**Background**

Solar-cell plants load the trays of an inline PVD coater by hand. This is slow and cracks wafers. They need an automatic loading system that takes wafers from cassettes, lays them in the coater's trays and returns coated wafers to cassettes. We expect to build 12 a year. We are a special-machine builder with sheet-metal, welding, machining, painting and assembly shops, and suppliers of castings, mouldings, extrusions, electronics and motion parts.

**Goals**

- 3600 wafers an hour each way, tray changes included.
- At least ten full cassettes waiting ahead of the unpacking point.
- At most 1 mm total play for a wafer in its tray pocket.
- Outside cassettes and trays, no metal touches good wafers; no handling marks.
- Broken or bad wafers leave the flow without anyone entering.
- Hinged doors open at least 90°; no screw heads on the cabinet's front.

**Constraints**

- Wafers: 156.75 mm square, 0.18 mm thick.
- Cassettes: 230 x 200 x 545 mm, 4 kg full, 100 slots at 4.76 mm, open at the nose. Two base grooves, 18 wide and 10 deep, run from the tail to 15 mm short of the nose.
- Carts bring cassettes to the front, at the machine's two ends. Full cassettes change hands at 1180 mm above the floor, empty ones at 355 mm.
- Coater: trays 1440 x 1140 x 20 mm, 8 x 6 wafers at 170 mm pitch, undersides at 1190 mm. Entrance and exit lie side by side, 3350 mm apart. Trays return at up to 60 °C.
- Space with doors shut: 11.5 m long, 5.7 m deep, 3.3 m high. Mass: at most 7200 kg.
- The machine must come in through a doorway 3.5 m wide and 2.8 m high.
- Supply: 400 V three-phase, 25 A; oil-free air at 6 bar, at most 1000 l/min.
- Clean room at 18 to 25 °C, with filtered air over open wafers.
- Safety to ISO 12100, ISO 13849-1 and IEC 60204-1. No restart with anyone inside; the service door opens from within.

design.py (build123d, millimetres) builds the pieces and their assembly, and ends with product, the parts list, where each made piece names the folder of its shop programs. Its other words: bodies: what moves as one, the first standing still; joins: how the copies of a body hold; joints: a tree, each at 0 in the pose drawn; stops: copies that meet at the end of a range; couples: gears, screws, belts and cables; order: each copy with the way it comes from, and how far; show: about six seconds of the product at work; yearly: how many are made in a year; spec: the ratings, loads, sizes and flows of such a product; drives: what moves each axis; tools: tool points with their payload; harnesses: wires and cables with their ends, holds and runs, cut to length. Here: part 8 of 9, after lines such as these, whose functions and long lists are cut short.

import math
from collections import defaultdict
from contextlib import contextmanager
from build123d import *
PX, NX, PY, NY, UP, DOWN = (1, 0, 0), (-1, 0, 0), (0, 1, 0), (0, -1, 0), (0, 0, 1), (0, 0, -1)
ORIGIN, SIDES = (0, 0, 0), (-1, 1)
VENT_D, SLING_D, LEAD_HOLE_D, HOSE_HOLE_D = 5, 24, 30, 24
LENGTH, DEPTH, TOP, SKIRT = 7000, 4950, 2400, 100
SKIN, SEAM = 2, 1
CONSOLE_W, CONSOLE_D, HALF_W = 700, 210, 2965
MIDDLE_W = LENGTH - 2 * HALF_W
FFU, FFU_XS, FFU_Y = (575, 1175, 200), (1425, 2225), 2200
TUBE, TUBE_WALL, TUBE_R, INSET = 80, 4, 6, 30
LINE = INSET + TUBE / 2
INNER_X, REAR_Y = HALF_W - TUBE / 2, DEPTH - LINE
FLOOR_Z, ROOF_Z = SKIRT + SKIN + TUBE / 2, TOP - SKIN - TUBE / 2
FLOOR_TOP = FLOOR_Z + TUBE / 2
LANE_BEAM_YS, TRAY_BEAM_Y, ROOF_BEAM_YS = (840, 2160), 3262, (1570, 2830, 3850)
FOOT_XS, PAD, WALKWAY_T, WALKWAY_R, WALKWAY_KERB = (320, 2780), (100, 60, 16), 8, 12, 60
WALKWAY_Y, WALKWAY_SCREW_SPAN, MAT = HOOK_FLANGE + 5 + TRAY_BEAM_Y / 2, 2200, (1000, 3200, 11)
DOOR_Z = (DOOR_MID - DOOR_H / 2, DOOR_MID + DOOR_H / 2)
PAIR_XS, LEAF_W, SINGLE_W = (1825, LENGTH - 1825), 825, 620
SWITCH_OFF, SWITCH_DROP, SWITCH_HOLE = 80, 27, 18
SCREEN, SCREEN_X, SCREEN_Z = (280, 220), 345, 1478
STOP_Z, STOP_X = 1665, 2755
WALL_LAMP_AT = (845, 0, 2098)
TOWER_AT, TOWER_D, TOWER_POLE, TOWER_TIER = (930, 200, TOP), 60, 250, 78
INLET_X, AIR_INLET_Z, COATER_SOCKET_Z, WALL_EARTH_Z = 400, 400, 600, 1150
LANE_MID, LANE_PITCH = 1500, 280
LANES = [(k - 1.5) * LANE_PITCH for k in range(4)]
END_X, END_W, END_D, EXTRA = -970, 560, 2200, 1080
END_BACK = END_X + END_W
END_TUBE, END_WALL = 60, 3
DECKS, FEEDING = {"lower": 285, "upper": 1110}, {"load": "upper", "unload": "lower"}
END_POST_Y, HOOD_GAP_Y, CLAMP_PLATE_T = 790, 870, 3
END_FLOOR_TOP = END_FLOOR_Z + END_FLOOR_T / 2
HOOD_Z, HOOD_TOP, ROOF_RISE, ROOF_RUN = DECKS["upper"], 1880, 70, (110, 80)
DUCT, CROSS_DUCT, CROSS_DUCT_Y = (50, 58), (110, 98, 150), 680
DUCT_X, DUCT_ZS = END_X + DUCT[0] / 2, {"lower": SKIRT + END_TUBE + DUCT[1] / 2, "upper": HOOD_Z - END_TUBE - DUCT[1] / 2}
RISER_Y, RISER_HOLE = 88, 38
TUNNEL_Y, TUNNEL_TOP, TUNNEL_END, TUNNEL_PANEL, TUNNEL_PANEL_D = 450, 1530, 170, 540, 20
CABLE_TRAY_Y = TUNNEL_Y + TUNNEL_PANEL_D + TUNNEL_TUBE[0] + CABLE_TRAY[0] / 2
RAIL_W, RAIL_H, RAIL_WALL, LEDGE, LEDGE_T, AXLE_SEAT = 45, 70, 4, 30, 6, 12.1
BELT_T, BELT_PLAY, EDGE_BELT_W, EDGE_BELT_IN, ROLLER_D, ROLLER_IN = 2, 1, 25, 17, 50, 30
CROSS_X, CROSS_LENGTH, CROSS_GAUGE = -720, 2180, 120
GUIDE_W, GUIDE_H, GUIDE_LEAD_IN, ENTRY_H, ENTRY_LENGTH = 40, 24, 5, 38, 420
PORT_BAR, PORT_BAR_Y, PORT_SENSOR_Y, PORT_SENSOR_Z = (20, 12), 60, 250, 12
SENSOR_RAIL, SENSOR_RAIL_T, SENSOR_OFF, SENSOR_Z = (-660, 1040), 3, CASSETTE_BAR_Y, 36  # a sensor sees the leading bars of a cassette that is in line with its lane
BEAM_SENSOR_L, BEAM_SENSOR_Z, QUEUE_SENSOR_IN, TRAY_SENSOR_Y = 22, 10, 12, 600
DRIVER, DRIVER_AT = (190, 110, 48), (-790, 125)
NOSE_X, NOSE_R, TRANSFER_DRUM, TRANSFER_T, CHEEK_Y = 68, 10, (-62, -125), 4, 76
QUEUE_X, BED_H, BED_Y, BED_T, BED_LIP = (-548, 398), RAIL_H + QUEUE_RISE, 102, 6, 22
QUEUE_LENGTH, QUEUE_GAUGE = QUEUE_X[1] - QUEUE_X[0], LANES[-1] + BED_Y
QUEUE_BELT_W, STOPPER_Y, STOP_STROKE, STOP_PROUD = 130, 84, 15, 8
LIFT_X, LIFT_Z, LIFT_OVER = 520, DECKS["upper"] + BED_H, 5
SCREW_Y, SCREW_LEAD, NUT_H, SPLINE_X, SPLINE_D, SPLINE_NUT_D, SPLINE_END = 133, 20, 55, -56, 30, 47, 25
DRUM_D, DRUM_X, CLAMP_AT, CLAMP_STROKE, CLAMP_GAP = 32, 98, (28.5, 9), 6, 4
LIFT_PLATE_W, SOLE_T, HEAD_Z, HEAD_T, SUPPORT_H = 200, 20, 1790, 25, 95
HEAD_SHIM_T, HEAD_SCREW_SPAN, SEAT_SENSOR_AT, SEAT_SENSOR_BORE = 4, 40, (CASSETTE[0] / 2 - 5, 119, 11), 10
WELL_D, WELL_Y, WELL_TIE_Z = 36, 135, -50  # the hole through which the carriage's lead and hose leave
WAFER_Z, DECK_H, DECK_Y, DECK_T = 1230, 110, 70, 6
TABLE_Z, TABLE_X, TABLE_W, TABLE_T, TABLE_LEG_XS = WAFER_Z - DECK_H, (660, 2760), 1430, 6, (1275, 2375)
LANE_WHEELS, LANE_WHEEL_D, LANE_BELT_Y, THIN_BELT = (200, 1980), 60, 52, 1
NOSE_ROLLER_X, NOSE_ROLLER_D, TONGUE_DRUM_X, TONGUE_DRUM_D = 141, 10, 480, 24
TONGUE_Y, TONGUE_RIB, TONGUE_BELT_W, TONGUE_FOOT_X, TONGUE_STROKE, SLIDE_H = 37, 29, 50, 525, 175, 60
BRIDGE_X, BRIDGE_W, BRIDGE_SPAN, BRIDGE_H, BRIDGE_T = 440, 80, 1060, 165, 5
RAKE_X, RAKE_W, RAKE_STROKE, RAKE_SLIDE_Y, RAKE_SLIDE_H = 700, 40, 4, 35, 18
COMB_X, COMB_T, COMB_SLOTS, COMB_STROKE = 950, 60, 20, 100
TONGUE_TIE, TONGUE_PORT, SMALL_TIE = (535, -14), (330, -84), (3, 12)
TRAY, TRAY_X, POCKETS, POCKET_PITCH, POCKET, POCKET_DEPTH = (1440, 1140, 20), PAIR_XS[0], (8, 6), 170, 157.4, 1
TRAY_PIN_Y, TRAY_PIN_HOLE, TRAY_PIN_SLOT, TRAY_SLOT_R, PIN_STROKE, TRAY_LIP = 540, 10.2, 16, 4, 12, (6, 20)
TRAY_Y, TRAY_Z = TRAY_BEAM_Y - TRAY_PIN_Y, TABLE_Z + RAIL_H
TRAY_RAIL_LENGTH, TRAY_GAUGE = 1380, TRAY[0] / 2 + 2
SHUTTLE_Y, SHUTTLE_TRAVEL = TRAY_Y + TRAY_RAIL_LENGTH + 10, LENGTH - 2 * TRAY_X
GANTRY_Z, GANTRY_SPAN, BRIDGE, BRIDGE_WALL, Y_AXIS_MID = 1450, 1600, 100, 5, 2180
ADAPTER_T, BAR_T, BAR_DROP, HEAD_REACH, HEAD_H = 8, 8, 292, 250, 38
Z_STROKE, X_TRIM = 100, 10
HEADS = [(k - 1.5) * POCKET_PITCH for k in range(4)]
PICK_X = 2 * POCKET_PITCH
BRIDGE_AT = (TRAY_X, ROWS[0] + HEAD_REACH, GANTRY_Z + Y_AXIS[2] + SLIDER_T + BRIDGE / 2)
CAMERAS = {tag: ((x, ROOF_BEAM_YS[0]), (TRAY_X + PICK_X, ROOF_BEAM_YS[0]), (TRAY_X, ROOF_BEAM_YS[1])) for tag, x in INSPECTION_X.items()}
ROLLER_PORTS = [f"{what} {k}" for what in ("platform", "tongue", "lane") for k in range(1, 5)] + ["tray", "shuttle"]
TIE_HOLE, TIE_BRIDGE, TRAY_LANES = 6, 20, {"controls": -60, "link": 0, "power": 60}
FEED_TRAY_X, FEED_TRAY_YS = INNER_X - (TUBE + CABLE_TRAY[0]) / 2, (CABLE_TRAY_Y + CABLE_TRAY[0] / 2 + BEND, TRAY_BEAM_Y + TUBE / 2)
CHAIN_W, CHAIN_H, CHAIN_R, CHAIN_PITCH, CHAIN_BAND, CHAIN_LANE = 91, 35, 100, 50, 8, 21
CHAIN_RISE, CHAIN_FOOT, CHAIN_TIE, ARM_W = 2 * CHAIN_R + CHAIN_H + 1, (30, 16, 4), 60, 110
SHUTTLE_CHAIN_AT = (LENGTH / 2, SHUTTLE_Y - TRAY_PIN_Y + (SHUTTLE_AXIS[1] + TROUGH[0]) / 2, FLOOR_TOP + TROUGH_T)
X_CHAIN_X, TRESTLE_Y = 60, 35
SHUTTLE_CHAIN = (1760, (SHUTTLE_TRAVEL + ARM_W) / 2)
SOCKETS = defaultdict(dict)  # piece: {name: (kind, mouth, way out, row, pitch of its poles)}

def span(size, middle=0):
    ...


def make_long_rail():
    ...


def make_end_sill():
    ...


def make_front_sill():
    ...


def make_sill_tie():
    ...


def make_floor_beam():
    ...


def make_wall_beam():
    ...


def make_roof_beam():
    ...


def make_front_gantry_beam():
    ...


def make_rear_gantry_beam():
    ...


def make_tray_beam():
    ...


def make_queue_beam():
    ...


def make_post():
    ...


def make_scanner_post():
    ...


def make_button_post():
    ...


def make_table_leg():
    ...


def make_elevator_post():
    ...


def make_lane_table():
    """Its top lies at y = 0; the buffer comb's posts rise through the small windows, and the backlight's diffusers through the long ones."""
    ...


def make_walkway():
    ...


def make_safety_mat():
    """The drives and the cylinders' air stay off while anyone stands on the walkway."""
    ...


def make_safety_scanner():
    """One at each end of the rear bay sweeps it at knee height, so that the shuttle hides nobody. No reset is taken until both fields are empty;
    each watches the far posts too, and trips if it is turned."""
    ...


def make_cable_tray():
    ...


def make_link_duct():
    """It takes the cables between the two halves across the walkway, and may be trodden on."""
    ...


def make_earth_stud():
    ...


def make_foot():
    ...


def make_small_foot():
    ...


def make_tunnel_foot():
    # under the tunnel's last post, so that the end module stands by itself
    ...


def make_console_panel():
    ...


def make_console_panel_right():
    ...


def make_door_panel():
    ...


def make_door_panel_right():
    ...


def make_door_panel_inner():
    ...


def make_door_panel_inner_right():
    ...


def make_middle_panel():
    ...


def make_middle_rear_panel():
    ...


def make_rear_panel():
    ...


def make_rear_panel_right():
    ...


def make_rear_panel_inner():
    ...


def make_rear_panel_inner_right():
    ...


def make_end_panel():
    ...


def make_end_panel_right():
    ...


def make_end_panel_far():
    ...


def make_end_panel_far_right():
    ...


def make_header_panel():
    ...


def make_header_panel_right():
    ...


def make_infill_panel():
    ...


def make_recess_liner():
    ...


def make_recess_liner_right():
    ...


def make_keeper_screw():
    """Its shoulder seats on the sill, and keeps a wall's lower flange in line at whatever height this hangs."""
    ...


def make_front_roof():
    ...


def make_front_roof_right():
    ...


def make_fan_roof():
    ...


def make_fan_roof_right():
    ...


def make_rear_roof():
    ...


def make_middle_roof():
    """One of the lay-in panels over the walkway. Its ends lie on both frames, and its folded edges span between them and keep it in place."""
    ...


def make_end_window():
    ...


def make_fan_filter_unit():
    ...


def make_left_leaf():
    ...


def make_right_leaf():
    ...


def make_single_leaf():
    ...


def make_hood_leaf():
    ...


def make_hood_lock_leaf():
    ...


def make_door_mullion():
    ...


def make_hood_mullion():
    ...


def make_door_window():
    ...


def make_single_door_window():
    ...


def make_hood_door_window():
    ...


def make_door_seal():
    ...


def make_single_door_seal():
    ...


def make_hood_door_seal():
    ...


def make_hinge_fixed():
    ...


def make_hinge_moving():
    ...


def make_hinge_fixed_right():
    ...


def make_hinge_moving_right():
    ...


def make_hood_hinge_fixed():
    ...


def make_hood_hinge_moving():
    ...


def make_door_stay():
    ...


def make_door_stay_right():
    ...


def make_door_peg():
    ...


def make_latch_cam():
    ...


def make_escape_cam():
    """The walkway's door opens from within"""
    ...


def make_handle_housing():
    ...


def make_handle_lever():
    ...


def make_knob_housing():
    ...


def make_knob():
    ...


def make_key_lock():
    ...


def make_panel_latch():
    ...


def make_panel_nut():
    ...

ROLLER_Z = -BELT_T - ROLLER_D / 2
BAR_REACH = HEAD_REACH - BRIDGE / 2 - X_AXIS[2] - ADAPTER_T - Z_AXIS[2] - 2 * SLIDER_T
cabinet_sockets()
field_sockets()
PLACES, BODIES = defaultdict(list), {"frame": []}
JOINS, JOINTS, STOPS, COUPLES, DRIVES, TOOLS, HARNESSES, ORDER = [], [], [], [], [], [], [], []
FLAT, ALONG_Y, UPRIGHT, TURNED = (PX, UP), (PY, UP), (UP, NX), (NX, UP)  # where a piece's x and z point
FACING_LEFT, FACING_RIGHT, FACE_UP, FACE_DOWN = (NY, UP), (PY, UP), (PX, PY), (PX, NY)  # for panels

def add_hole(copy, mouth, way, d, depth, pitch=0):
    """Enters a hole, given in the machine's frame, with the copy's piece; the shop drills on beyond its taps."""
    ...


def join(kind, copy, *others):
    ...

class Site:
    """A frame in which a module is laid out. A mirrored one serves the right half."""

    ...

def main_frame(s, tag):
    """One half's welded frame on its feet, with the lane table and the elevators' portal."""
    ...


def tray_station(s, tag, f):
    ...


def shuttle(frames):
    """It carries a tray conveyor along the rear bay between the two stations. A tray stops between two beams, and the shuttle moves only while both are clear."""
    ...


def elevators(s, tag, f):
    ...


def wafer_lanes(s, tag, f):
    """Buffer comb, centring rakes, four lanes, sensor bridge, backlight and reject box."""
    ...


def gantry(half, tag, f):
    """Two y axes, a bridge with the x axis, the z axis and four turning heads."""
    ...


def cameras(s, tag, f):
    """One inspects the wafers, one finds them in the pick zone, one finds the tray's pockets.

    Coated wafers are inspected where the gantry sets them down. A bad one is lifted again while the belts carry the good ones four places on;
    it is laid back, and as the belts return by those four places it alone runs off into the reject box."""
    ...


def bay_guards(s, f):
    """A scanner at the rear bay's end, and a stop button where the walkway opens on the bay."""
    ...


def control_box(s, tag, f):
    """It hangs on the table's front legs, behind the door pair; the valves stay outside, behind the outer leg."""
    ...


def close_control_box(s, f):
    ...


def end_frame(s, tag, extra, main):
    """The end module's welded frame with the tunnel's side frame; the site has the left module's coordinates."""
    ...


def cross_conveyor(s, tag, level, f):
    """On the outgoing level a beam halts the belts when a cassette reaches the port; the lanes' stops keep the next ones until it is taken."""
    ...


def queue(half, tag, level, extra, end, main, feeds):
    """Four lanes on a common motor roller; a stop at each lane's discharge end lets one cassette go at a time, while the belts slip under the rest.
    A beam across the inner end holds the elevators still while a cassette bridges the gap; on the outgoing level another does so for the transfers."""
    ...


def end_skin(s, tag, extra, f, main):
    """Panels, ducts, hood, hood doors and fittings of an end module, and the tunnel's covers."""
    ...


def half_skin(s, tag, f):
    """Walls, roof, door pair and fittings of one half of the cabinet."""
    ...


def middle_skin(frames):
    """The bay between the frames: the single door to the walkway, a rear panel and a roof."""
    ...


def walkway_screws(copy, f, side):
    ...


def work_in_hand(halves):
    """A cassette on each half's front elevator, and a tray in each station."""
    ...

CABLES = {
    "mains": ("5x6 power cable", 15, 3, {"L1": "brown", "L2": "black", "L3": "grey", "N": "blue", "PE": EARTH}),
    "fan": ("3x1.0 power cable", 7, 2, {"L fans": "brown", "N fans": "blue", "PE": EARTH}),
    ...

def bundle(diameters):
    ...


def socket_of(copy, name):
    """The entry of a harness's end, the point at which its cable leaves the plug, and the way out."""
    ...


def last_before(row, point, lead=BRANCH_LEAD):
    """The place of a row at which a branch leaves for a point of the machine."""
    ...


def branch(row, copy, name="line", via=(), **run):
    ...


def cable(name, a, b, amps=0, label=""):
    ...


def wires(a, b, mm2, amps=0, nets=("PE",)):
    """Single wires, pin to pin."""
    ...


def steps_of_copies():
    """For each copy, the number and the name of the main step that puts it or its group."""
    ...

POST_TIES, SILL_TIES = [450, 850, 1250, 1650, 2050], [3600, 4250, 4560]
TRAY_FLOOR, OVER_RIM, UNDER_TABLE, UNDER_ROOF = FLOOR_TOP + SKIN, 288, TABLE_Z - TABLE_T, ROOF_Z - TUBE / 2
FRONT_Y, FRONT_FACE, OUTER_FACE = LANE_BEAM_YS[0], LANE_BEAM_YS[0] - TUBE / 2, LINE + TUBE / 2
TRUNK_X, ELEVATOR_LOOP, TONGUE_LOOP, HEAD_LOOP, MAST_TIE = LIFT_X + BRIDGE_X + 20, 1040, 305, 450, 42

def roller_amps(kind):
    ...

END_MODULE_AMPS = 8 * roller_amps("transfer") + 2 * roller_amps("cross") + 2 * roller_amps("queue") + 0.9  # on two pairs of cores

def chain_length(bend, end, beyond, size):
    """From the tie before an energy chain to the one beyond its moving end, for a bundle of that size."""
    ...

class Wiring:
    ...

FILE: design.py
    def power(self):
        s, f, t, (d1, d2) = self.s, self.f, self.terminals, self.drives
        tray = self.lane(self.start("power"), "power", (825, 1325, 1425, 1825, 1925, 2325, 2525))
        mains, lifts, shuttles, gantries = (self.grommet(tray[tie], x) for tie, x in ((1325, 1175), (1425, 1575), (1825, 1675), (1925, 1775)))

        def servo(grommet, device, axis, motor, watts):
            cable("servo", grommet.plug(device, f"axis {axis}"), motor, watts / 250, motor.host)

        portal = tray[825].ties(f["portal", FRONT_Y], NY, UP, [(LIFT_X, FRONT_FACE, z) for z in (520, 1050, 1580)], [(620, 685, OVER_RIM)])
        corner = portal[-1].fork((LIFT_X + 72, FRONT_FACE + 10, HEAD_Z + 10), (0.2, 0.7, 0.7))
        row = [corner, *corner.ties(s.find("Head plate", (LIFT_X, LANE_MID, HEAD_Z)), UP, PY, [(LIFT_X + 70, LANE_MID + y - 120, HEAD_Z + HEAD_T) for y in LANES])]
        for k, y in enumerate(LANES, 1):
            servo(lifts, d1, k, branch(row, self.bank.find("Servo case", (0, y + SCREW_Y, HEAD_Z))), 400)
        leg = tray[1425].tie(f["leg", TABLE_LEG_XS[0], FRONT_Y], (TABLE_LEG_XS[0] + TUBE / 2, FRONT_Y, OVER_RIM), PX, PY, [(1345, 678, 245), (1322, 740, OVER_RIM)])
        servo(lifts, d2, 1, leg.plug(self.bank.find("Z axis", (COMB_X, 0, TABLE_Z)), via=[(1480, 1350, 340)]), 200)

        upright = self.post(tray[2525], INNER_X, FRONT_Y, NY, 3, [(2850, 685, OVER_RIM - 10)])
        row = upright[-1].ties(f["gantry", FRONT_Y], NY, NX, [(x, FRONT_FACE, GANTRY_Z - TUBE / 2) for x in (2780, 2260, 1740, 1220)])
        for k, x in enumerate(span(GANTRY_SPAN, TRAY_X), 2):
            servo(gantries, d2, k, branch(row, s.find("Y axis", (x, Y_AXIS_MID, GANTRY_Z))), 750)
        x = FEED_TRAY_X - TRAY_LANES["power"]
        feed = tray[2525].ties(f["feed tray"], UP, PY, [(x, y, TRAY_FLOOR) for y in (1100, 1700, 2300, 2900, 3250)], [(2630, 668, 245), (2700, 740, OVER_RIM + 5)])
        upright = self.post(feed[-2], INNER_X, TRAY_BEAM_Y, NY, 5, [(2830, 3130, OVER_RIM)])
        over, mast = self.gantry_chains(upright[2], -1, 2 * CABLES["servo"][1], [(2880, 3175, 1385), (2800, 3100, 1400)])
        servo(gantries, d2, 4, over.plug(s.find("X axis", BRIDGE_AT), via=[(2700, 2455, 1630)]), 400)
        edge = mast.tie(mast.host, (TRAY_X + PICK_X + MAST_TIE, mast.at.Y, mast.at.Z), DOWN, PX)
        servo(gantries, d2, 5, edge.plug(s.find("Z axis", BRIDGE_AT), via=[(2290, 2540, 1930), (2245, 2435, 2035)]), 200)

        y = ROOF_BEAM_YS[1] + TUBE / 2
        row = upright[-1].ties(f["roof", ROOF_BEAM_YS[1]], PY, NX, [(x, y, ROOF_Z) for x in (2500, 2100, 1700)], [(2820, 3040, UNDER_ROOF - 20)])
        for k, x in enumerate(FFU_XS, 1):
            cable("fan", mains.plug(t, f"fan {k}"), branch(row, s.find("Fan filter unit", (x, FFU_Y, TOP)), via=[(x + 65, y + 50, UNDER_ROOF - 30)]), 0.55)
        wires(mains.plug(t, "frame earth"), tray[2325].plug(f["earth"], via=[(2470, 680, 255), (2540, 735, 255)]), 10)
        if not s.mirrored:
            sill = feed[-1].ties(f["inner sill"], PX, PY, [(HALF_W, y, FLOOR_Z + 18) for y in SILL_TIES], [(2800, 3375, 205), (2925, 3420, 202), (2985, 3490, 170)])
            for k, y, start, via in zip((5, 6), span(2 * TRAY_PIN_Y, SHUTTLE_Y), (feed[-1], sill[1]), ([(2690, 3440, 175)], [(2965, 4390, 200), (2880, 4500, 200)])):
                beam = start.ties(f["floor", y], NY, NX, [(x, y - TUBE / 2, FLOOR_Z) for x in (2500, 1950)], via)
                servo(shuttles, d1, k, beam[-1].plug(s.find("Shuttle axis", (LENGTH / 2, y, FLOOR_TOP))), 750)
            upright = self.post(sill[-1], INNER_X, REAR_Y, NY, 3, [(2975, 4700, 162), (2970, 4800, 230)])
            cable("mains", upright[-1].plug("Isolator-1", via=[(2975, 4815, 1430), (3075, 4840, SCREEN_Z)]), mains.plug(t, "mains"), 18)
            stud = upright[1].plug(s.find("Earth stud", (INNER_X, DEPTH, WALL_EARTH_Z)), via=[(2975, 4825, 960), (3080, 4900, 1040)])
            wires(mains.plug(t, "wall earth"), stud, 10)

    def hose(self, d, ports, cylinder):
        """From the next free port of a group of valves; a 4 mm hose has a push-in reducer there."""
        cable(f"hose {d}", next(ports), cylinder)

    def sense(self, socket_end, sensor):
        cable("sensor", socket_end, sensor, 0.03, " " + sensor.host)

    def board_roller(self, grommet, port, motor):
        kind = port.split()[0]
        cable(kind if kind in CABLES else "roller", grommet.plug(self.f["board"], port), motor, roller_amps(kind), ROLLER_PORTS.index(port) + 1)

    def controls(self):
        s, f, island, x = self.s, self.f, self.f["island"], TABLE_LEG_XS[0]
        tray = self.lane(self.start("controls"), "controls", (425, 925, 1225, 1625, 1825, 2225, 2325, 2625))
        supplies, self.outward, self.inward, self.pictures, self.board_out, self.board_in = (
            self.grommet(tray[tie], at) for tie, at in ((1225, 1375), (1825, 1975), (2225, 2075), (2325, 2175), (2225, 2375), (2625, 2475)))
        self.outer_valves, self.inner_valves = (tray[tie].fork((x + side * 135, 905, 480), UP, [(x + side * u, y, z) for u, y, z in ((215, 570, 230), (160, 665, 280), (140, 790, OVER_RIM))])
                                                for tie, side in zip((925, 1625), SIDES))
        portal = tray[925].ties(f["portal", FRONT_Y], PX, UP, [(LIFT_X + TUBE / 2, FRONT_Y, z) for z in (520, 760)], [(780, 590, 270), (650, 730, 350)])
        beam = portal[0].tie(f["floor", FRONT_Y], (950, FRONT_Y, FLOOR_TOP), UP, PX, [(660, FRONT_Y, 260)])
        lane_valves = beam.tie(f["leg", x, FRONT_Y], (x, FRONT_Y + TUBE / 2, POST_TIES[0]), PY, UP, [(x - 70, 895, 265)])
        names = sorted((name for name in SOCKETS["Valve island"] if "port" in name), key=lambda name: s.point(socket_of(island, name)[1])[0])
        self.stop_ports, self.lane_ports, self.pin_ports = (iter([fork.plug(island, name) for name in group])
                                                            for fork, group in ((self.outer_valves, names[:4]), (lane_valves, names[4:20]), (self.inner_valves, names[20:])))
        names = sorted((name for name in SOCKETS["Main valve island"] if "input" in name), key=lambda name: s.point(socket_of(island, name)[1])[0])
        self.outer_inputs, self.inner_inputs = (iter([fork.plug(island, name) for name in group]) for fork, group in ((self.outer_valves, names[:4]), (self.inner_valves, names[4:])))
        cable("bus", self.outward.plug(self.controller, "valves"), self.inner_valves.plug(island), 0.9, "valves")
        self.lane_heads(portal[-1].fork((TRUNK_X - 60, FRONT_Y, 1000), (0.7, 0.1, 0.7)))
        fork = tray[2625].fork((2835, 700, 345), (0.2, 1, 0), [(2780, 590, 290)])
        self.lane_ends(fork)
        self.rear_bay(fork)
        self.front_wall(tray[2625])
        self.queue_ends(tray[425].fork((230, 760, OVER_RIM), (-0.4, 1, 0), [(300, 620, 260)]))

        fork, driver = self.through_tunnel(tray[425], "controls"), self.end["driver"]
        cable("24 V", supplies.plug(self.terminals, "end module"), self.driver_top(fork, "24 V"), END_MODULE_AMPS / 2)
        cable("bus", self.outward.plug(self.controller, "end module"), self.driver_top(fork, "bus"), 0.8, "end module")
        cable("safety", self.outward.plug(self.safety, "end module"), self.driver_top(fork, "doors"), 0.1, "hood doors")
        wires(supplies.plug(self.terminals, "end earth"), fork.plug(self.end["earth"], via=[(-555, 470, 160)]), 10)
        cable("hose 8", self.outer_valves.plug(island, "air on"), fork.plug(self.end["island"], "air on"))

    def lane_heads(self, fork):
        """Under the table: to the carriages by hanging loops, to the tongues, the rakes and the sensor bridge."""
        s, table = self.s, self.f["table"]
        row = [fork, *fork.ties(table, DOWN, PY, [(TRUNK_X, LANE_MID + y + 140, UNDER_TABLE) for y in (-650, *LANES[:3])])]
        inputs = fork.fork((TABLE_LEG_XS[0] - 100, FRONT_Y + 75, 1000), (0.8, 0, -0.6), [(TRUNK_X + 40, FRONT_Y + 35, 1045)])
        for k, y in enumerate(LANES, 1):
            c, w = self.bank.at((0, y, LIFT_Z)), self.bank.at((0, y, WAFER_Z))
            flange, well = (TABLE_X[0] + TABLE_T - LIFT_X, -80, -130), (DRUM_X, WELL_Y + WELL_D / 2, WELL_TIE_Z)
            start = last_before(row[1:], c.point(flange), 40)
            hanger = start.tie(table, flange, PX, DOWN, [(360, flange[1], -98), (200, flange[1], -86)], site=c)
            carriage = hanger.tie(c.find("Carriage"), well, NY, UP, [(150, flange[1], -430), (124, 34, -540), (DRUM_X, 148, -430)], "own", length=ELEVATOR_LOOP)
            self.board_roller(self.board_out, f"platform {k}", carriage.plug(c.find("Platform motor axle"), angled=DOWN))
            self.hose(4, self.lane_ports, carriage.plug(c.find("Clamp cylinder", (0, SCREW_Y, 0)), via=[(DRUM_X, 148, 35), (63, 149, 72), (CLAMP_AT[0], 150, 40)]))
            self.sense(inputs.plug(self.f["island"], f"seat {k}"), carriage.plug(c.find("Seat sensor", SEAT_SENSOR_AT), via=[(DRUM_X + 6, WELL_Y + 7, 0)]))

            (x, z), deck, hole_y = TONGUE_PORT, w.find("Lane deck"), -DECK_Y - 35
            w.hole(table, (x, hole_y, -DECK_H), DOWN, 40, TABLE_T)
            for at, d in (((x, -DECK_Y, z), LEAD_HOLE_D), ((x + 72, -DECK_Y, -35), 40)):
                w.hole(deck, at, PY, d, DECK_T)
            rising = last_before(row, w.point((x, hole_y, 0))).fork((x, hole_y, -DECK_H - 20), UP, [(x + 35, hole_y - 35 * w.way(PY)[1], -195)], site=w)
            for name in "AB":
                self.hose(6, self.lane_ports, rising.plug(w.find("Tongue slide"), name))
            self.sense(inputs.plug(self.f["island"], f"tongue {k}"), rising.plug(w.find("Tongue slide")))
            wall = rising.tie(deck, (TONGUE_DRUM_X, DECK_T - DECK_Y, -35), PY, PX, [(x + 20, hole_y, -60), (x + 72, 3 - DECK_Y, -35)], after=deck)
            cheek = wall.tie(w.find("Tongue"), (TONGUE_TIE[0], TONGUE_Y, TONGUE_TIE[1]), PY, NX, [(580, -60, -33), (630, -10, -25), (580, 39, -16)], "own", length=TONGUE_LOOP)
            self.board_roller(self.board_out, f"tongue {k}", cheek.plug(w.find("Tongue motor axle"), via=[(TONGUE_DRUM_X + 18, TONGUE_Y + 20, TONGUE_TIE[1])]))

        rakes = row[2].fork((LIFT_X + RAKE_X - 90, LANE_MID, UNDER_TABLE - 60), PX)
        for side in SIDES:
            slide = self.bank.find("Rake slide", (RAKE_X, side * RAKE_SLIDE_Y, TABLE_Z))
            for name in "AB":
                port = rakes.plug(slide, name)
                add_hole(table, port.at, DOWN, 8, TABLE_T)
                self.hose(4, self.lane_ports, port)
        y, top = LANE_MID - BRIDGE_SPAN / 2 - 90, TABLE_Z + BRIDGE_H + BRIDGE_T
        s.hole(table, (TRUNK_X, y, TABLE_Z), DOWN, LEAD_HOLE_D, TABLE_T)
        row = fork.ties(s.find("Sensor bridge", (TRUNK_X, LANE_MID, top)), UP, PY, [(TRUNK_X, LANE_MID + v - 70, top) for v in LANES], [(TRUNK_X, y, TABLE_Z), (TRUNK_X, y + 25, top - 30)])
        for k, v in enumerate(LANES, 1):
            sensor = row[k - 1].plug(s.find("Optical sensor", (TRUNK_X, LANE_MID + v, top)), angled=NY)
            cable("sensor", self.board_out.plug(self.f["board"], f"sensor {k}"), sensor, 0.03, k)

    def lane_ends(self, fork):
        """Along the table's inner flange to the lane motors, the pick zone's light and the front pin; up the post to the cameras."""
        s, f, table, flange = self.s, self.f, self.f["table"], TABLE_X[1] - TABLE_T
        upright = self.post(fork, INNER_X, FRONT_Y, NX, 2)
        under = upright[-1].fork((flange - 15, 885, 1005), (-0.6, 0.5, 0.6))
        row = [under, *under.ties(table, NX, PY, [(flange, LANE_MID + y, UNDER_TABLE - 40) for y in LANES])]
        for k, y in enumerate(LANES, 1):
            w, (u, v) = self.bank.at((0, y, WAFER_Z)), (LANE_WHEELS[1] + 25, DECK_Y + 25)
            w.hole(table, (u, v, -DECK_H), DOWN, 20, TABLE_T)
            mount = last_before(row, w.point((u, v, 0))).tie(table, (u + 125, v, -DECK_H - TABLE_T), DOWN, NX, kind="tape", site=w)
            self.board_roller(self.board_in, f"lane {k}", mount.plug(w.find("Lane motor axle", (u, 0, 0)), via=[(u + 35, v, -DECK_H - 35), (u, v, -DECK_H)], angled=DOWN))
        light = branch(row, s.find("Pick backlight", BRIDGE_AT), via=[(2540, LANE_MID - 15, 1015)])
        cable("light", self.pictures.plug(self.vision, "light 1"), light, 1.3, "pick light")
        x, y = TRAY_X + 55, TRAY_Y - TRAY_PIN_Y
        lead_x, last = TRAY_X - 36, row[-1].ties(table, DOWN, NX, [(u, 2095, UNDER_TABLE) for u in (2620, 2080)])[-1]
        for u in (x, lead_x):
            s.hole(table, (u, y, TABLE_Z), DOWN, HOSE_HOLE_D, TABLE_T)
        rising = last.fork((x, y, UNDER_TABLE - 10), UP, [(x + 60, y - 30, 1060)])
        for name in "AB":
            self.hose(4, self.pin_ports, rising.plug(s.find("Pin cylinder", (x, y, TABLE_Z)), name))
        via = [(lead_x + 70, y - 45, 1055), (lead_x, y, UNDER_TABLE - 10)]
        self.sense(next(self.inner_inputs), last.plug(s.find("Pin cylinder", (x, y, TABLE_Z)), via=via, angled=DOWN))

        upright = self.post(fork, INNER_X, FRONT_Y, PY, 5, [(2855, 870, 345), (2900, 915, 380)])
        rail = upright[-1].ties(f["top", INNER_X], DOWN, PY, [(INNER_X, y, UNDER_ROOF) for y in (1275, 1875, 2475)])
        y = ROOF_BEAM_YS[0]
        rows = {y: rail[0].ties(f["roof", y], NY, NX, [(x, y - TUBE / 2, ROOF_Z) for x in (2500, 2100, 1700)], [(2785, 1465, UNDER_ROOF - 5)])}
        y = ROOF_BEAM_YS[1]
        rows[y] = rail[-1].ties(f["roof", y], DOWN, NX, [(x, y, UNDER_ROOF) for x in (2600, 2050)])
        for k, (x, y) in enumerate(CAMERAS[self.tag], 1):
            via = [(x + 180, y - 45, UNDER_ROOF - 20)] * (y == ROOF_BEAM_YS[0])
            cable("network", self.pictures.plug(self.vision, f"camera {k}"), branch(rows[y], s.find("Camera", (x, y, UNDER_ROOF)), via=via), 0.4)

    def tray_roller(self, start, port, middle, via):
        """The plug goes in by a hole in the rail's outer wall."""
        t = Site().at(middle)
        at = (-TRAY_GAUGE - RAIL_W, TRAY_RAIL_LENGTH / 2 - ROLLER_IN, ROLLER_Z)
        t.hole(t.find("Tray rail"), at, PX, 24, RAIL_WALL)
        self.board_roller(self.board_in, port, start.plug(t.find("Tray motor axle"), via=[Vector(at) + Vector(step) for step in via], site=t))

    def rear_bay(self, fork):
        """Along the feed tray to the tray station, the gripper, the shuttle and the rear wall."""
        s, f, rear = self.s, self.f, TRAY_BEAM_Y + TUBE / 2
        feed = fork.ties(f["feed tray"], UP, PY, [(FEED_TRAY_X - TRAY_LANES["controls"], y, TRAY_FLOOR) for y in (1100, 1700, 2300, 2900, 3150)])[-1]
        upright = self.post(feed, INNER_X, TRAY_BEAM_Y, PY, 2, [(2855, rear + 10, 225), (2895, rear + 50, 320)])[-1]
        row = upright.ties(f["tray", TRAY_BEAM_Y], PY, NX, [(x, rear, TABLE_Z - TUBE / 2) for x in (2760, 2400, 2040, 1860, 1500, 1120)])
        light = row[1].plug(s.find("Tray backlight", BRIDGE_AT), via=[(2130, rear - 5, 1015), (1880, 3150, 1015)])
        cable("light", self.pictures.plug(self.vision, "light 2"), light, 1.9, "tray light")
        for name, z in zip("AB", (12, 35)):
            self.hose(4, self.pin_ports, row[2].plug(s.find("Pin cylinder", (TRAY_X, rear, TABLE_Z)), name, [(TRAY_X + 90, rear + 4, TABLE_Z + z)]))
        self.sense(next(self.inner_inputs), row[3].plug(s.find("Pin cylinder", (TRAY_X, rear, TABLE_Z)), via=[(TRAY_X - 30, rear + 25, TABLE_Z)], angled=PY))
        self.tray_roller(row[0 if s.mirrored else -1], "tray", s.point((TRAY_X, TRAY_Y, TRAY_Z)), [] if s.mirrored else [(-55, -45, -48)])
        end = row[-1].ties(f["tray", TRAY_BEAM_Y], PY, NX, [(x, rear, TABLE_Z - TUBE / 2) for x in (720, 320)])[-1]
        drop = end.tie(f["post", LINE, TRAY_BEAM_Y], (OUTER_FACE, TRAY_BEAM_Y, POST_TIES[1]), PX, DOWN, [(170, rear, 1010)])
        first = {"after": f["entry"]}  # the relay's rear row is plugged before its front row
        cable("door", self.inward.plug(self.safety, "scanner", **first), drop.plug(s.find("Safety scanner")), 0.3, "scanner")
        if not s.mirrored:
            button = upright.plug(s.find("Stop box"), via=[(HALF_W + 8, rear + 10, 1010)])
            cable("stop", self.inward.plug(self.safety, "stop 3", **first), button, 0.02, "stop 3")

        _, mast = self.gantry_chains(upright, 1, CABLES["bus"][1] + 8, [(2880, rear + 60, 1200), (2800, rear + 55, 1310)])
        g = s.at(BRIDGE_AT).at((PICK_X, -HEAD_REACH, Z_STROKE / 2 - BAR_DROP))
        node, face = g.find("Head node"), BAR_REACH - BAR_T
        top = BAR_DROP - Z_STROKE / 2 + BRIDGE / 2 + CHAIN_RISE + ADAPTER_T
        g.hole(mast.host, (0, HEAD_REACH - CHAIN_LANE, top), DOWN, 60, ADAPTER_T)
        over = mast.tie(mast.host, (MAST_TIE - 6, HEAD_REACH - CHAIN_LANE - 18, top), UP, (0.8, -0.6, 0), [(0, HEAD_REACH - CHAIN_LANE, top - ADAPTER_T / 2)], site=g)
        bar = over.tie(g.find("Gripper bar"), (28, face, BAR_DROP + 60), NY, DOWN, [(85, 130, top + 20), (65, 30, top + 15), (35, -15, top - 55)], length=HEAD_LOOP)
        cable("bus", self.inward.plug(self.controller, "heads"), bar.plug(node), 2, "heads")
        cable("hose 8", self.inner_valves.plug(f["island"], "heads"), bar.plug(node, "air"))
        self.gripper(Site().at(g.point(ORIGIN)), node)

        sill = feed.ties(f["inner sill"], PX, PY, [(HALF_W, y, FLOOR_Z - 18) for y in SILL_TIES], [(2865, 3325, 215), (2960, 3380, 225), (3010, 3450, 160)])
        wall, panel = DEPTH - SKIN, "Middle rear panel-1"
        outlet = sill[-1].tie(panel, (3250, wall, 200), NY, PX, [(3040, 4850, 135)], "tape").plug("Air service unit-1", self.tag + " air", [(3370, wall - 70, 235), (3440, wall - 125, 330)])
        cable("hose 12", outlet, self.inner_valves.plug(f["island"], "air"))
        if not s.mirrored:
            socket_end = sill[-1].tie(panel, (3020, wall, 420), NY, UP, [(3000, 4880, 200)], "tape").plug("Coater socket-1", via=[(3035, 4915, 540), (3080, 4885, 595)])
            cable("coater", self.inward.plug(self.safety, "coater"), socket_end, 0.1)
            self.shuttle_chain(sill[0])

    def gripper(self, g, node):
        """Each head has its own lead and hose from the node."""
        for k, x in enumerate(HEADS, 1):
            first = self.start(f"head {k} lead", g).plug(node, f"motor {k}")
            second = first.plug(g.find("Head motor", (x, 0, 0)), via=[(x - math.copysign(28, x), -48, 40)])
            cable("stepper", first, second, 0.4, f"head {k}")
            first = self.start(f"head {k} hose", g).plug(node, f"head {k}")
            cable("hose 6", first, first.plug(g.find("Head shaft", (x, 0, 0))))

    def shuttle_chain(self, start):
        (x, y, z), home = SHUTTLE_CHAIN_AT, LENGTH - TRAY_X
        y, web = y + CHAIN_LANE, SHUTTLE_Y - TRAY_PIN_Y + TRESTLE_Y
        fixed = start.tie("Shuttle chain tray-1", (x - CHAIN_TIE, y, z), UP, PX, [(2985, 3750, 135), (3040, 3790, 215), (3130, 3720, 265)])
        arm = fixed.tie("Towing arm-1", (home, y, z + CHAIN_RISE), DOWN, PX, [(x + SHUTTLE_CHAIN[0] + CHAIN_R, y, z + CHAIN_RISE / 2)],
                        length=chain_length(*SHUTTLE_CHAIN, ARM_W / 2, bundle([CABLES[name][1] for name in ("roller", "sensor", "sensor")])), chain=True)
        brace = arm.ties("Trestle-1", PY, (-0.6, 0, 0.8), [(home - 250, web, 500), (home - 600, web, 950)], [(home - ARM_W, y - 20, z + CHAIN_RISE - 8)])
        face = home - TRAY_GAUGE - RAIL_W
        rail = brace[-1].ties(self.s.find("Tray rail", (face, SHUTTLE_Y, TRAY_Z)), NX, PY, [(face, SHUTTLE_Y + v, TRAY_Z - RAIL_H / 2) for v in (-300, 100, 500)], [(face, web + 60, 1100)])
        self.tray_roller(rail[-1], "shuttle", (home, SHUTTLE_Y, TRAY_Z), [(-35, -45, -2)])
        front, rear = span(2 * TRAY_SENSOR_Y, SHUTTLE_Y)
        for tie, y, via in ((brace[-1], front, [(face + 20, web + 15, 1075), (face - 70, front + 50, TRAY_Z - 30)]), (rail[1], rear, [(face - 60, rear - 80, TRAY_Z)])):
            self.sense(next(self.inner_inputs), tie.plug(self.s.find("Beam sensor", (face, y, TRAY_Z)), via=via))

    def front_wall(self, start):
        """Up the inner corner post and along the top beam: stop buttons, door switches, lamps and the screen."""
        s, f = self.s, self.f
        sill = start.tie(f["inner sill"], (INNER_X, 300, FLOOR_TOP), UP, NY, [(2780, 545, 255), (2870, 480, 275)])
        if not s.mirrored:
            cable("stop", self.inward.plug(self.safety, "guard 3"), sill.plug("Safety mat-1", via=[(2945, 220, 205), (3000, 170, 190)]), 0.02, "mat")
        upright = self.post(sill, INNER_X, LINE, PY, 5)
        row = upright[-1].ties(f["roof", LINE], PY, NX, [(x, OUTER_FACE, ROOF_Z) for x in (2650, 2150, 1650, 1150, 400)])
        corner = row[-1].ties(f["post", LINE, LINE], PX, DOWN, [(OUTER_FACE, LINE, z) for z in POST_TIES[:-3:-1]], [(190, OUTER_FACE + 10, 2280)])
        for k, (tie, x, side) in enumerate(((corner[0], SCREEN_X, -1), (upright[2], STOP_X, 1)), 1):
            button = tie.plug(s.find("Stop guard", (x, 0, STOP_Z)), via=[(x + side * 60, 145, STOP_Z - side * 30)])
            cable("stop", self.inward.plug(self.safety, f"stop {k}"), button, 0.02, f"stop {k}")
        screen = corner[1].plug(s.find("Touch screen", (SCREEN_X, 0, SCREEN_Z)), via=[(SCREEN_X - 70, 150, SCREEN_Z + 5)])
        cable("network", self.inward.plug(self.controller, "screen"), screen, 0.35)
        z = DOOR_Z[1] - SWITCH_DROP
        switches = [(row[1], x, 1) for x in span(2 * SWITCH_OFF, PAIR_XS[0])] + [(upright[3], (LENGTH - SINGLE_W) / 2 + SWITCH_OFF, -1)] * s.mirrored
        for k, (tie, x, side) in enumerate(switches, 1):
            switch = tie.plug(s.find("Door switch", (x, 0, z)), via=[(x + side * 40, 155, z + side * 40)])
            cable("door", self.inward.plug(self.safety, f"guard {k}"), switch, 0.05, f"door {k}")
        for name, piece, at, step in (("wall lamp", "Wall lamp body", WALL_LAMP_AT, (50, 120, 70)), ("tower", "Tower base", TOWER_AT, (50, -25, -70))):
            cable("lamp", self.inward.plug(self.controller, name), row[3].plug(s.find(piece, at), via=[Vector(at) + Vector(step)]), 0.25, name)

    def queue_ends(self, fork):
        """Along both queue beams to the stops and the beam sensors."""
        x, y = QUEUE_X[1] - QUEUE_SENSOR_IN - LIFT_X, QUEUE_GAUGE + 110
        for level, top in DECKS.items():
            start = fork if level == "lower" else self.post(fork, LINE, FRONT_Y, PX, 2)[-1]
            row = [start, *start.ties(self.f["queue", level], PX, PY, [(OUTER_FACE, LANE_MID + v, top - TUBE / 2) for v in LANES], after=f"@{self.tag} main frame")]
            for v in LANES * (level == FEEDING[self.tag]):
                self.hose(4, self.stop_ports, branch(row, self.bank.find("Stopper cylinder", (0, v + STOPPER_Y, top))))
            at, bed = (x - 150, QUEUE_GAUGE + BED_T, top + BED_H + BEAM_SENSOR_Z), self.bank.find("Outer bed" + " long" * self.s.mirrored, (x, y, top))
            mount = last_before(row, self.bank.point(at), 50).tie(bed, at, PY, PX, [(x - 250, y - 25, top - 10)], "tape", site=self.bank)
            self.sense(next(self.outer_inputs), mount.plug(self.bank.find("Beam sensor", (x, y, top)), via=[(x - 45, y - 10, at[2])]))

    def through_tunnel(self, start, lane):
        """Along the tunnel's tray, and through the end module's back panel."""
        y, length = CABLE_TRAY_Y + TRAY_LANES[lane], TUNNEL_END - END_BACK + EXTRA * self.s.mirrored
        row = start.ties(self.end["tray"], UP, NX, [(END_BACK + x, y, TRAY_FLOOR) for x in reversed(range(150, length - 150, 250))], site=self.m)
        return row[-1].fork((END_BACK - 90, y, FLOOR_TOP + 30), NX)

    def driver_top(self, start, name):
        x, y, z = socket_of(self.end["driver"], name)[1]
        inward = self.s.way(PX)[0]
        return start.plug(self.end["driver"], name, [(x + 15 * inward, y + 50, z + 48)], site=Site())

    def queue_rollers(self):
        s, f, bank = self.s, self.f, self.bank
        tray = self.lane(self.start("queue rollers"), "power", [275])[275]
        fork, hop = self.through_tunnel(tray, "power"), tray.fork((410, 770, OVER_RIM - 10), (0.2, 1, 0), [(370, 680, 252)])
        row = [hop, *hop.ties(f["sole"], UP, PY, [(LIFT_X - 80, y, FLOOR_TOP + SOLE_T) for y in (1080, 1360, 1920)])]
        x, y, post_y = QUEUE_X[1] - ROLLER_IN - LIFT_X, QUEUE_GAUGE + 60, LANE_BEAM_YS[1] - LANE_MID
        start, post = last_before(row, bank.point((x, y, FLOOR_TOP))), bank.find("Elevator post", (0, post_y, 0))
        upright = start.ties(post, NX, UP, [(-TUBE / 2, post_y, z) for z in (600, 950)], site=bank)
        for (level, top), tie in zip(DECKS.items(), (start, upright[-1])):
            z = top + BED_H + ROLLER_Z
            motor = tie.plug(bank.find("Queue motor axle", (x, 0, z)), via=[(x + 15, y, z - 15)], site=bank)
            cable("roller", self.driver_top(fork, level + " queue"), motor, roller_amps("queue"), f" {level} queue")

    def end_module(self):
        """From the roller driver and the valves through the ducts along both conveyors."""
        m, driver, island = self.m, self.end["driver"], self.end["island"]
        riser, wall = m.find("Riser duct"), m.find("Hood wall")
        floor = self.start("end module", m, riser).tie(self.end["floor"], (DRIVER_AT[0], 420, END_FLOOR_TOP), UP, PY)
        cable("bus", floor.plug(driver, "valves"), floor.plug(island), 0.9, "end valves")
        x, side_wall, (low, high) = DUCT_X + 3, END_X + DUCT[0], DUCT_ZS.values()
        junction = floor.fork((END_X + 110, CROSS_DUCT_Y, low), NX, [(-765, 590, 160)])
        names = sorted((name for name in SOCKETS["Valve island"] if "port" in name), key=lambda name: -self.s.point(socket_of(island, name)[1])[0])
        ports, motors, sensors = (junction.plug(island, name) for name in names), iter(range(1, 11)), iter(range(1, 9))

        def motor(kind, end):
            k = next(motors)
            cable("roller", floor.plug(driver, f"roller {k}"), end, roller_amps(kind), k)

        rising = junction.tie(riser, (x, END_TUBE + DUCT[0] - 2, 500), NY, UP, [(x, CROSS_DUCT_Y, low), (x, RISER_Y, low - 8)], "tape", duct=m.find("Front duct"))
        for (level, top), start, corner, duct_copy in zip(DECKS.items(), (junction, rising), ((x, CROSS_DUCT_Y, low), (x, RISER_Y, high + 8)), (m.find("Rear duct"), m.find("Top duct"))):
            z, via = DUCT_ZS[level], [corner]
            for y in (LANE_MID + v for v in LANES):
                start = start.fork((x - 12, y - 45, z), PY, via, duct=duct_copy)
                drop = start.on("grommet", duct_copy, (side_wall - 1, y, z), PX)
                for name, heights in zip("AB", ((-75, -86), (-34, -14))):
                    self.hose(4, ports, drop.plug(m.find("Lift cylinder", (CROSS_X, y, top)), name, [(u, y, top + h) for u, h in zip((-840, -790), heights)]))
                t = m.at((CROSS_X, y, top)).unmirrored()
                motor("transfer", drop.plug(t.find("Transfer motor", (0, CHEEK_Y, 0)), via=[(-165, 20, -72), (-158, 72, -58)], site=t))
                start, via = start.fork((x - 12, y + 10, z), PY, duct=duct_copy), []
                lead = [(side_wall, y + 55, z), (side_wall + 22, y + 90, z + 45)]
                k = next(sensors)
                cable("sensor", floor.plug(driver, f"sensor {k}"), start.plug(m.find("Optical sensor", (CROSS_X, y + SENSOR_OFF, top)), via=lead, angled=DOWN), 0.03, k)
                m.hole(duct_copy, lead[0], NX, 16, 2)
            rail_face, y = CROSS_X - CROSS_GAUGE - RAIL_W, END_D - 150
            m.hole(duct_copy, (side_wall, y, z), NX, 24, 2)
            for v, w, d in ((y + 70, RAIL_H / 2, LEAD_HOLE_D), ((END_D + CROSS_LENGTH) / 2 - ROLLER_IN, RAIL_H + ROLLER_Z, 16)):
                m.hole(m.find("Cross rail", (CROSS_X, END_D / 2, top)), (rail_face, v, top + w), PX, d, RAIL_WALL)
            start = start.fork((side_wall + 22, y + 45, z + 40), (0, 0.4, 1), [(side_wall, y, z)])
            motor("cross", start.plug(m.find("Cross motor axle", (CROSS_X, END_D, top)), via=[(rail_face, y + 70, top + RAIL_H / 2)], angled=NY))
        face, z = END_X + SKIN, HOOD_TOP - 18
        upright = start.ties(wall, PX, UP, [(face, END_D - 50, v) for v in (1300, 1720)], [(side_wall + 18, END_D - 85, HOOD_Z + 10)], "tape")
        lintel = upright[-1].ties(wall, PX, NY, [(face, y, z) for y in (2020, 1780, 1620)], kind="tape")
        for k, (tie, y) in enumerate(zip(lintel[:0:-1], span(2 * SWITCH_OFF, LANE_MID)), 1):
            switch = tie.plug(m.find("Door switch", (face, y, z)), via=[(-890, y + 80, z), (-835, y + 25, z - 30)])
            cable("door", floor.plug(driver, f"door {k}"), switch, 0.05, f"hood door {k}")
        self.outgoing(floor, riser, names[4 * len(LANES):])

        row = self.start("call button", m, riser).ties(m.find("End back panel"), NX, UP, [(END_BACK - 5, 85, z) for z in (420, 900)], kind="tape")
        button = row[-1].plug(m.find("Call button"), via=[(END_BACK - 75, 120, 1040), (END_BACK - 80, 145, 1140)])
        cable("call", row[0].plug(driver, "call", [(END_BACK - 110, 100, 250), (CROSS_X + 60, DRIVER_AT[1], 255)]), button, 0.05)

    def outgoing(self, floor, after, ports):
        """To the stops and the beam at the head of the outgoing queue, and to the beam at its port."""
        m, f, driver = self.m, self.end, self.end["driver"]
        level, top = next(item for item in DECKS.items() if item[0] != FEEDING[self.tag])
        upper, inside = level == "upper", END_BACK - END_TUBE
        start = floor.tie(f["floor"], (-600, 690, END_FLOOR_TOP), UP, PX, [(-760, 520, 135), (-670, 650, 135)])
        way = start.tie(f["back", "low"], (END_BACK - END_TUBE / 2, 860, SKIRT + END_TUBE), UP, PX, [(-520, 720, 145), (-500, 810, 168)])
        if upper:
            way = way.ties(f["middle post"], PX, UP, [(END_BACK, END_POST_Y, z) for z in (420, 900)], [(-378, 840, 215), (-392, 800, 320)])[-1]
        points = [(END_BACK, y, top - END_TUBE / 2) for y in (910 if upper else 1000, 1170, 1450, 1730)]
        row = way.ties(f["queue", level], PX, PY, points, [] if upper else [(-385, 895, 200)], after=driver)
        for name, y in zip(ports, LANES):
            stop = self.bank.find("Stopper cylinder", (END_BACK - LIFT_X - EXTRA * self.s.mirrored, y + STOPPER_Y, top))
            cable("hose 4", start.plug(f["island"], name), branch(row, stop))
        x, z = QUEUE_X[0] + QUEUE_SENSOR_IN, top + BED_H + BEAM_SENSOR_Z
        post = start.ties(f["middle post"], NX, UP, [(inside, END_POST_Y, v) for v in (260, 650, 1000) if v < top], [(-505, 735, 160)], after=driver)[-1]
        self.sense(floor.plug(driver, "queue head"), post.plug(m.find("Beam sensor", (x, LANE_MID, z)), via=[(x + 20, END_POST_Y + 55, z - 15)]))

        y, x = PORT_SENSOR_Y, CROSS_X + CROSS_GAUGE + GUIDE_W
        start = way = self.start("port beam", m, after).tie(f["floor"], (x - 60, y + 20, END_FLOOR_TOP), UP, PX)
        via = [(x + 25, y, 170)]
        if upper:
            way, via = start.ties(m.find("End back panel"), NX, UP, [(END_BACK - 5, y, v) for v in (420, 900)], via, "tape")[-1], [(x + 60, y, 1040)]
        over_the_leads = [(DRIVER_AT[0] + 10, y + 15, 195)] * self.s.mirrored
        self.sense(start.plug(driver, "port", over_the_leads), way.plug(m.find("Beam sensor", (x, y, top)), via=via, angled=DOWN))


def link_halves(load, unload):
    """Mains, network and safety chain cross the walkway in the link duct."""
    xs = (1425, 2025, 2425, 2825)
    near = load.lane(load.start("link"), "link", xs)
    points = [(x, CABLE_TRAY_Y, FLOOR_TOP + 20) for x in span(MIDDLE_W + 40, LENGTH / 2)]
    far = unload.lane(near[xs[-1]], "link", xs[::-1], via=points[::-1], duct="Link duct-1")
    halves = [(half, half.grommet(tray[1425], 1275), half.grommet(tray[2025], 1875)) for half, tray in ((load, near), (unload, far))]
    cable("mains", *(mains.plug(half.terminals, "link") for half, mains, _ in halves), 9)
    cable("network", *(data.plug(half.controller, "link") for half, _, data in halves))
    cable("safety", *(data.plug(half.safety, "link") for half, _, data in halves), 0.1, "safety link")


def lay_out():
    """The whole machine, in its order of assembly."""
    halves, frames = {"load": Site(), "unload": Site(mirrored=True)}, {}
    for (tag, s), side in zip(halves.items(), SIDES):
        with s.group(tag + " main frame", NX):
            frames[tag] = main_frame(s, tag)
        if side < 0:
            with s.group("walkway", PX):
                walkway = s.put("Walkway", (LENGTH / 2, WALKWAY_Y, SKIRT + SKIN), FACE_DOWN)
                s.member("Link duct", (LENGTH / 2, CABLE_TRAY_Y, FLOOR_TOP + TUBE / 2), FLAT, walkway)
        walkway_screws(walkway, frames[tag], side)
    mat = Site().put("Safety mat", (LENGTH / 2, WALKWAY_Y, SKIRT + SKIN + WALKWAY_T), way=[(0, 0, WALKWAY_KERB - WALKWAY_T + 2), (0, -TRAY_BEAM_Y, 0)])
    join("glue", mat, walkway)
    for tag, s in halves.items():
        f = frames[tag]
        elevators(s, tag, f)
        wafer_lanes(s, tag, f)
        tray_station(s, tag, f)
        gantry(s, tag, f)
        cameras(s, tag, f)
        bay_guards(s, f)
        control_box(s, tag, f)
    shuttle(list(frames.values()))
    work_in_hand(halves)
    modules, ends = {tag: s.at((-EXTRA * s.mirrored, 0, 0)) for tag, s in halves.items()}, {}
    for tag, s in halves.items():
        ends[tag] = end_frame(modules[tag], tag, EXTRA * s.mirrored, frames[tag])
        for level in DECKS:
            cross_conveyor(modules[tag], tag, level, ends[tag])
            queue(s, tag, level, EXTRA * s.mirrored, ends[tag], frames[tag], level == FEEDING[tag])
    wired = ORDER[-1]["put"][0]
    for tag, s in halves.items():
        close_control_box(s, frames[tag])
        end_skin(modules[tag], tag, EXTRA * s.mirrored, ends[tag], frames[tag])
        half_skin(s, tag, frames[tag])
    middle_skin(list(frames.values()))
    link_halves(*(Wiring(tag, s, frames[tag], modules[tag], ends[tag], wired) for tag, s in halves.items()))
    steps = steps_of_copies()
    return [harness.written(steps) for harness in HARNESSES]


WIRING = lay_out()


def copies(piece, part):
    return [place * part for place in PLACES[piece]]


# ---------------------------------------------------------------- assembly

if __name__ == "__main__":
    assembly = Compound(children=[
        *copies("Long rail", make_long_rail()),  # Long rail
        *copies("End sill", make_end_sill()),  # End sill
        *copies("Front sill", make_front_sill()),  # Front sill
        *copies("Sill tie", make_sill_tie()),  # Sill tie
        *copies("Floor beam", make_floor_beam()),  # Floor beam
        *copies("Wall beam", make_wall_beam()),  # Wall beam
        *copies("Roof beam", make_roof_beam()),  # Roof beam
        *copies("Front gantry beam", make_front_gantry_beam()),  # Front gantry beam
        *copies("Rear gantry beam", make_rear_gantry_beam()),  # Rear gantry beam
        *copies("Tray beam", make_tray_beam()),  # Tray beam
        *copies("Queue beam", make_queue_beam()),  # Queue beam
        *copies("Post", make_post()),  # Post
        *copies("Scanner post", make_scanner_post()),  # Scanner post
        *copies("Button post", make_button_post()),  # Button post
        *copies("Table leg", make_table_leg()),  # Table leg
        *copies("Elevator post", make_elevator_post()),  # Elevator post
        *copies("Lane table", make_lane_table()),  # Lane table
        *copies("Walkway", make_walkway()),  # Walkway
        *copies("Safety mat", make_safety_mat()),  # Safety mat
        *copies("Safety scanner", make_safety_scanner()),  # Safety scanner
        *copies("Cable tray", make_cable_tray()),  # Cable tray
        *copies("Link duct", make_link_duct()),  # Link duct
        *copies("Earth stud", make_earth_stud()),  # Earth stud
        *copies("Foot", make_foot()),  # Foot
        *copies("Small foot", make_small_foot()),  # Small foot
        *copies("Tunnel foot", make_tunnel_foot()),  # Tunnel foot
        *copies("Console panel", make_console_panel()),  # Console panel
        *copies("Console panel right", make_console_panel_right()),  # Console panel right
        *copies("Door panel", make_door_panel()),  # Door panel
        *copies("Door panel right", make_door_panel_right()),  # Door panel right
        *copies("Door panel inner", make_door_panel_inner()),  # Door panel inner
        *copies("Door panel inner right", make_door_panel_inner_right()),  # Door panel inner right
        *copies("Middle panel", make_middle_panel()),  # Middle panel
        *copies("Middle rear panel", make_middle_rear_panel()),  # Middle rear panel
        *copies("Rear panel", make_rear_panel()),  # Rear panel
        *copies("Rear panel right", make_rear_panel_right()),  # Rear panel right
        *copies("Rear panel inner", make_rear_panel_inner()),  # Rear panel inner
        *copies("Rear panel inner right", make_rear_panel_inner_right()),  # Rear panel inner right
        *copies("End panel", make_end_panel()),  # End panel
        *copies("End panel right", make_end_panel_right()),  # End panel right
        *copies("End panel far", make_end_panel_far()),  # End panel far
        *copies("End panel far right", make_end_panel_far_right()),  # End panel far right
        *copies("Header panel", make_header_panel()),  # Header panel
        *copies("Header panel right", make_header_panel_right()),  # Header panel right
        *copies("Infill panel", make_infill_panel()),  # Infill panel
        *copies("Recess liner", make_recess_liner()),  # Recess liner
        *copies("Recess liner right", make_recess_liner_right()),  # Recess liner right
        *copies("Keeper screw", make_keeper_screw()),  # Keeper screw
        *copies("Front roof", make_front_roof()),  # Front roof
        *copies("Front roof right", make_front_roof_right()),  # Front roof right
        *copies("Fan roof", make_fan_roof()),  # Fan roof
        *copies("Fan roof right", make_fan_roof_right()),  # Fan roof right
        *copies("Rear roof", make_rear_roof()),  # Rear roof
        *copies("Middle roof", make_middle_roof()),  # Middle roof
        *copies("End window", make_end_window()),  # End window
        *copies("Fan filter unit", make_fan_filter_unit()),  # Fan filter unit
        *copies("Left leaf", make_left_leaf()),  # Left leaf
        *copies("Right leaf", make_right_leaf()),  # Right leaf
        *copies("Single leaf", make_single_leaf()),  # Single leaf
        *copies("Hood leaf", make_hood_leaf()),  # Hood leaf
        *copies("Hood lock leaf", make_hood_lock_leaf()),  # Hood lock leaf
        *copies("Door mullion", make_door_mullion()),  # Door mullion
        *copies("Hood mullion", make_hood_mullion()),  # Hood mullion
        *copies("Door window", make_door_window()),  # Door window
        *copies("Single door window", make_single_door_window()),  # Single door window
        *copies("Hood door window", make_hood_door_window()),  # Hood door window
        *copies("Door seal", make_door_seal()),  # Door seal
        *copies("Single door seal", make_single_door_seal()),  # Single door seal
        *copies("Hood door seal", make_hood_door_seal()),  # Hood door seal
        *copies("Hinge fixed", make_hinge_fixed()),  # Hinge fixed
        *copies("Hinge moving", make_hinge_moving()),  # Hinge moving
        *copies("Hinge fixed right", make_hinge_fixed_right()),  # Hinge fixed right
        *copies("Hinge moving right", make_hinge_moving_right()),  # Hinge moving right
        *copies("Hood hinge fixed", make_hood_hinge_fixed()),  # Hood hinge fixed
        *copies("Hood hinge moving", make_hood_hinge_moving()),  # Hood hinge moving
        *copies("Door stay", make_door_stay()),  # Door stay
        *copies("Door stay right", make_door_stay_right()),  # Door stay right
        *copies("Door peg", make_door_peg()),  # Door peg
        *copies("Latch cam", make_latch_cam()),  # Latch cam
        *copies("Escape cam", make_escape_cam()),  # Escape cam
        *copies("Handle housing", make_handle_housing()),  # Handle housing
        *copies("Handle lever", make_handle_lever()),  # Handle lever
        *copies("Knob housing", make_knob_housing()),  # Knob housing
        *copies("Knob", make_knob()),  # Knob
        *copies("Key lock", make_key_lock()),  # Key lock
        *copies("Panel latch", make_panel_latch()),  # Panel latch
        *copies("Panel nut", make_panel_nut()),  # Panel nut
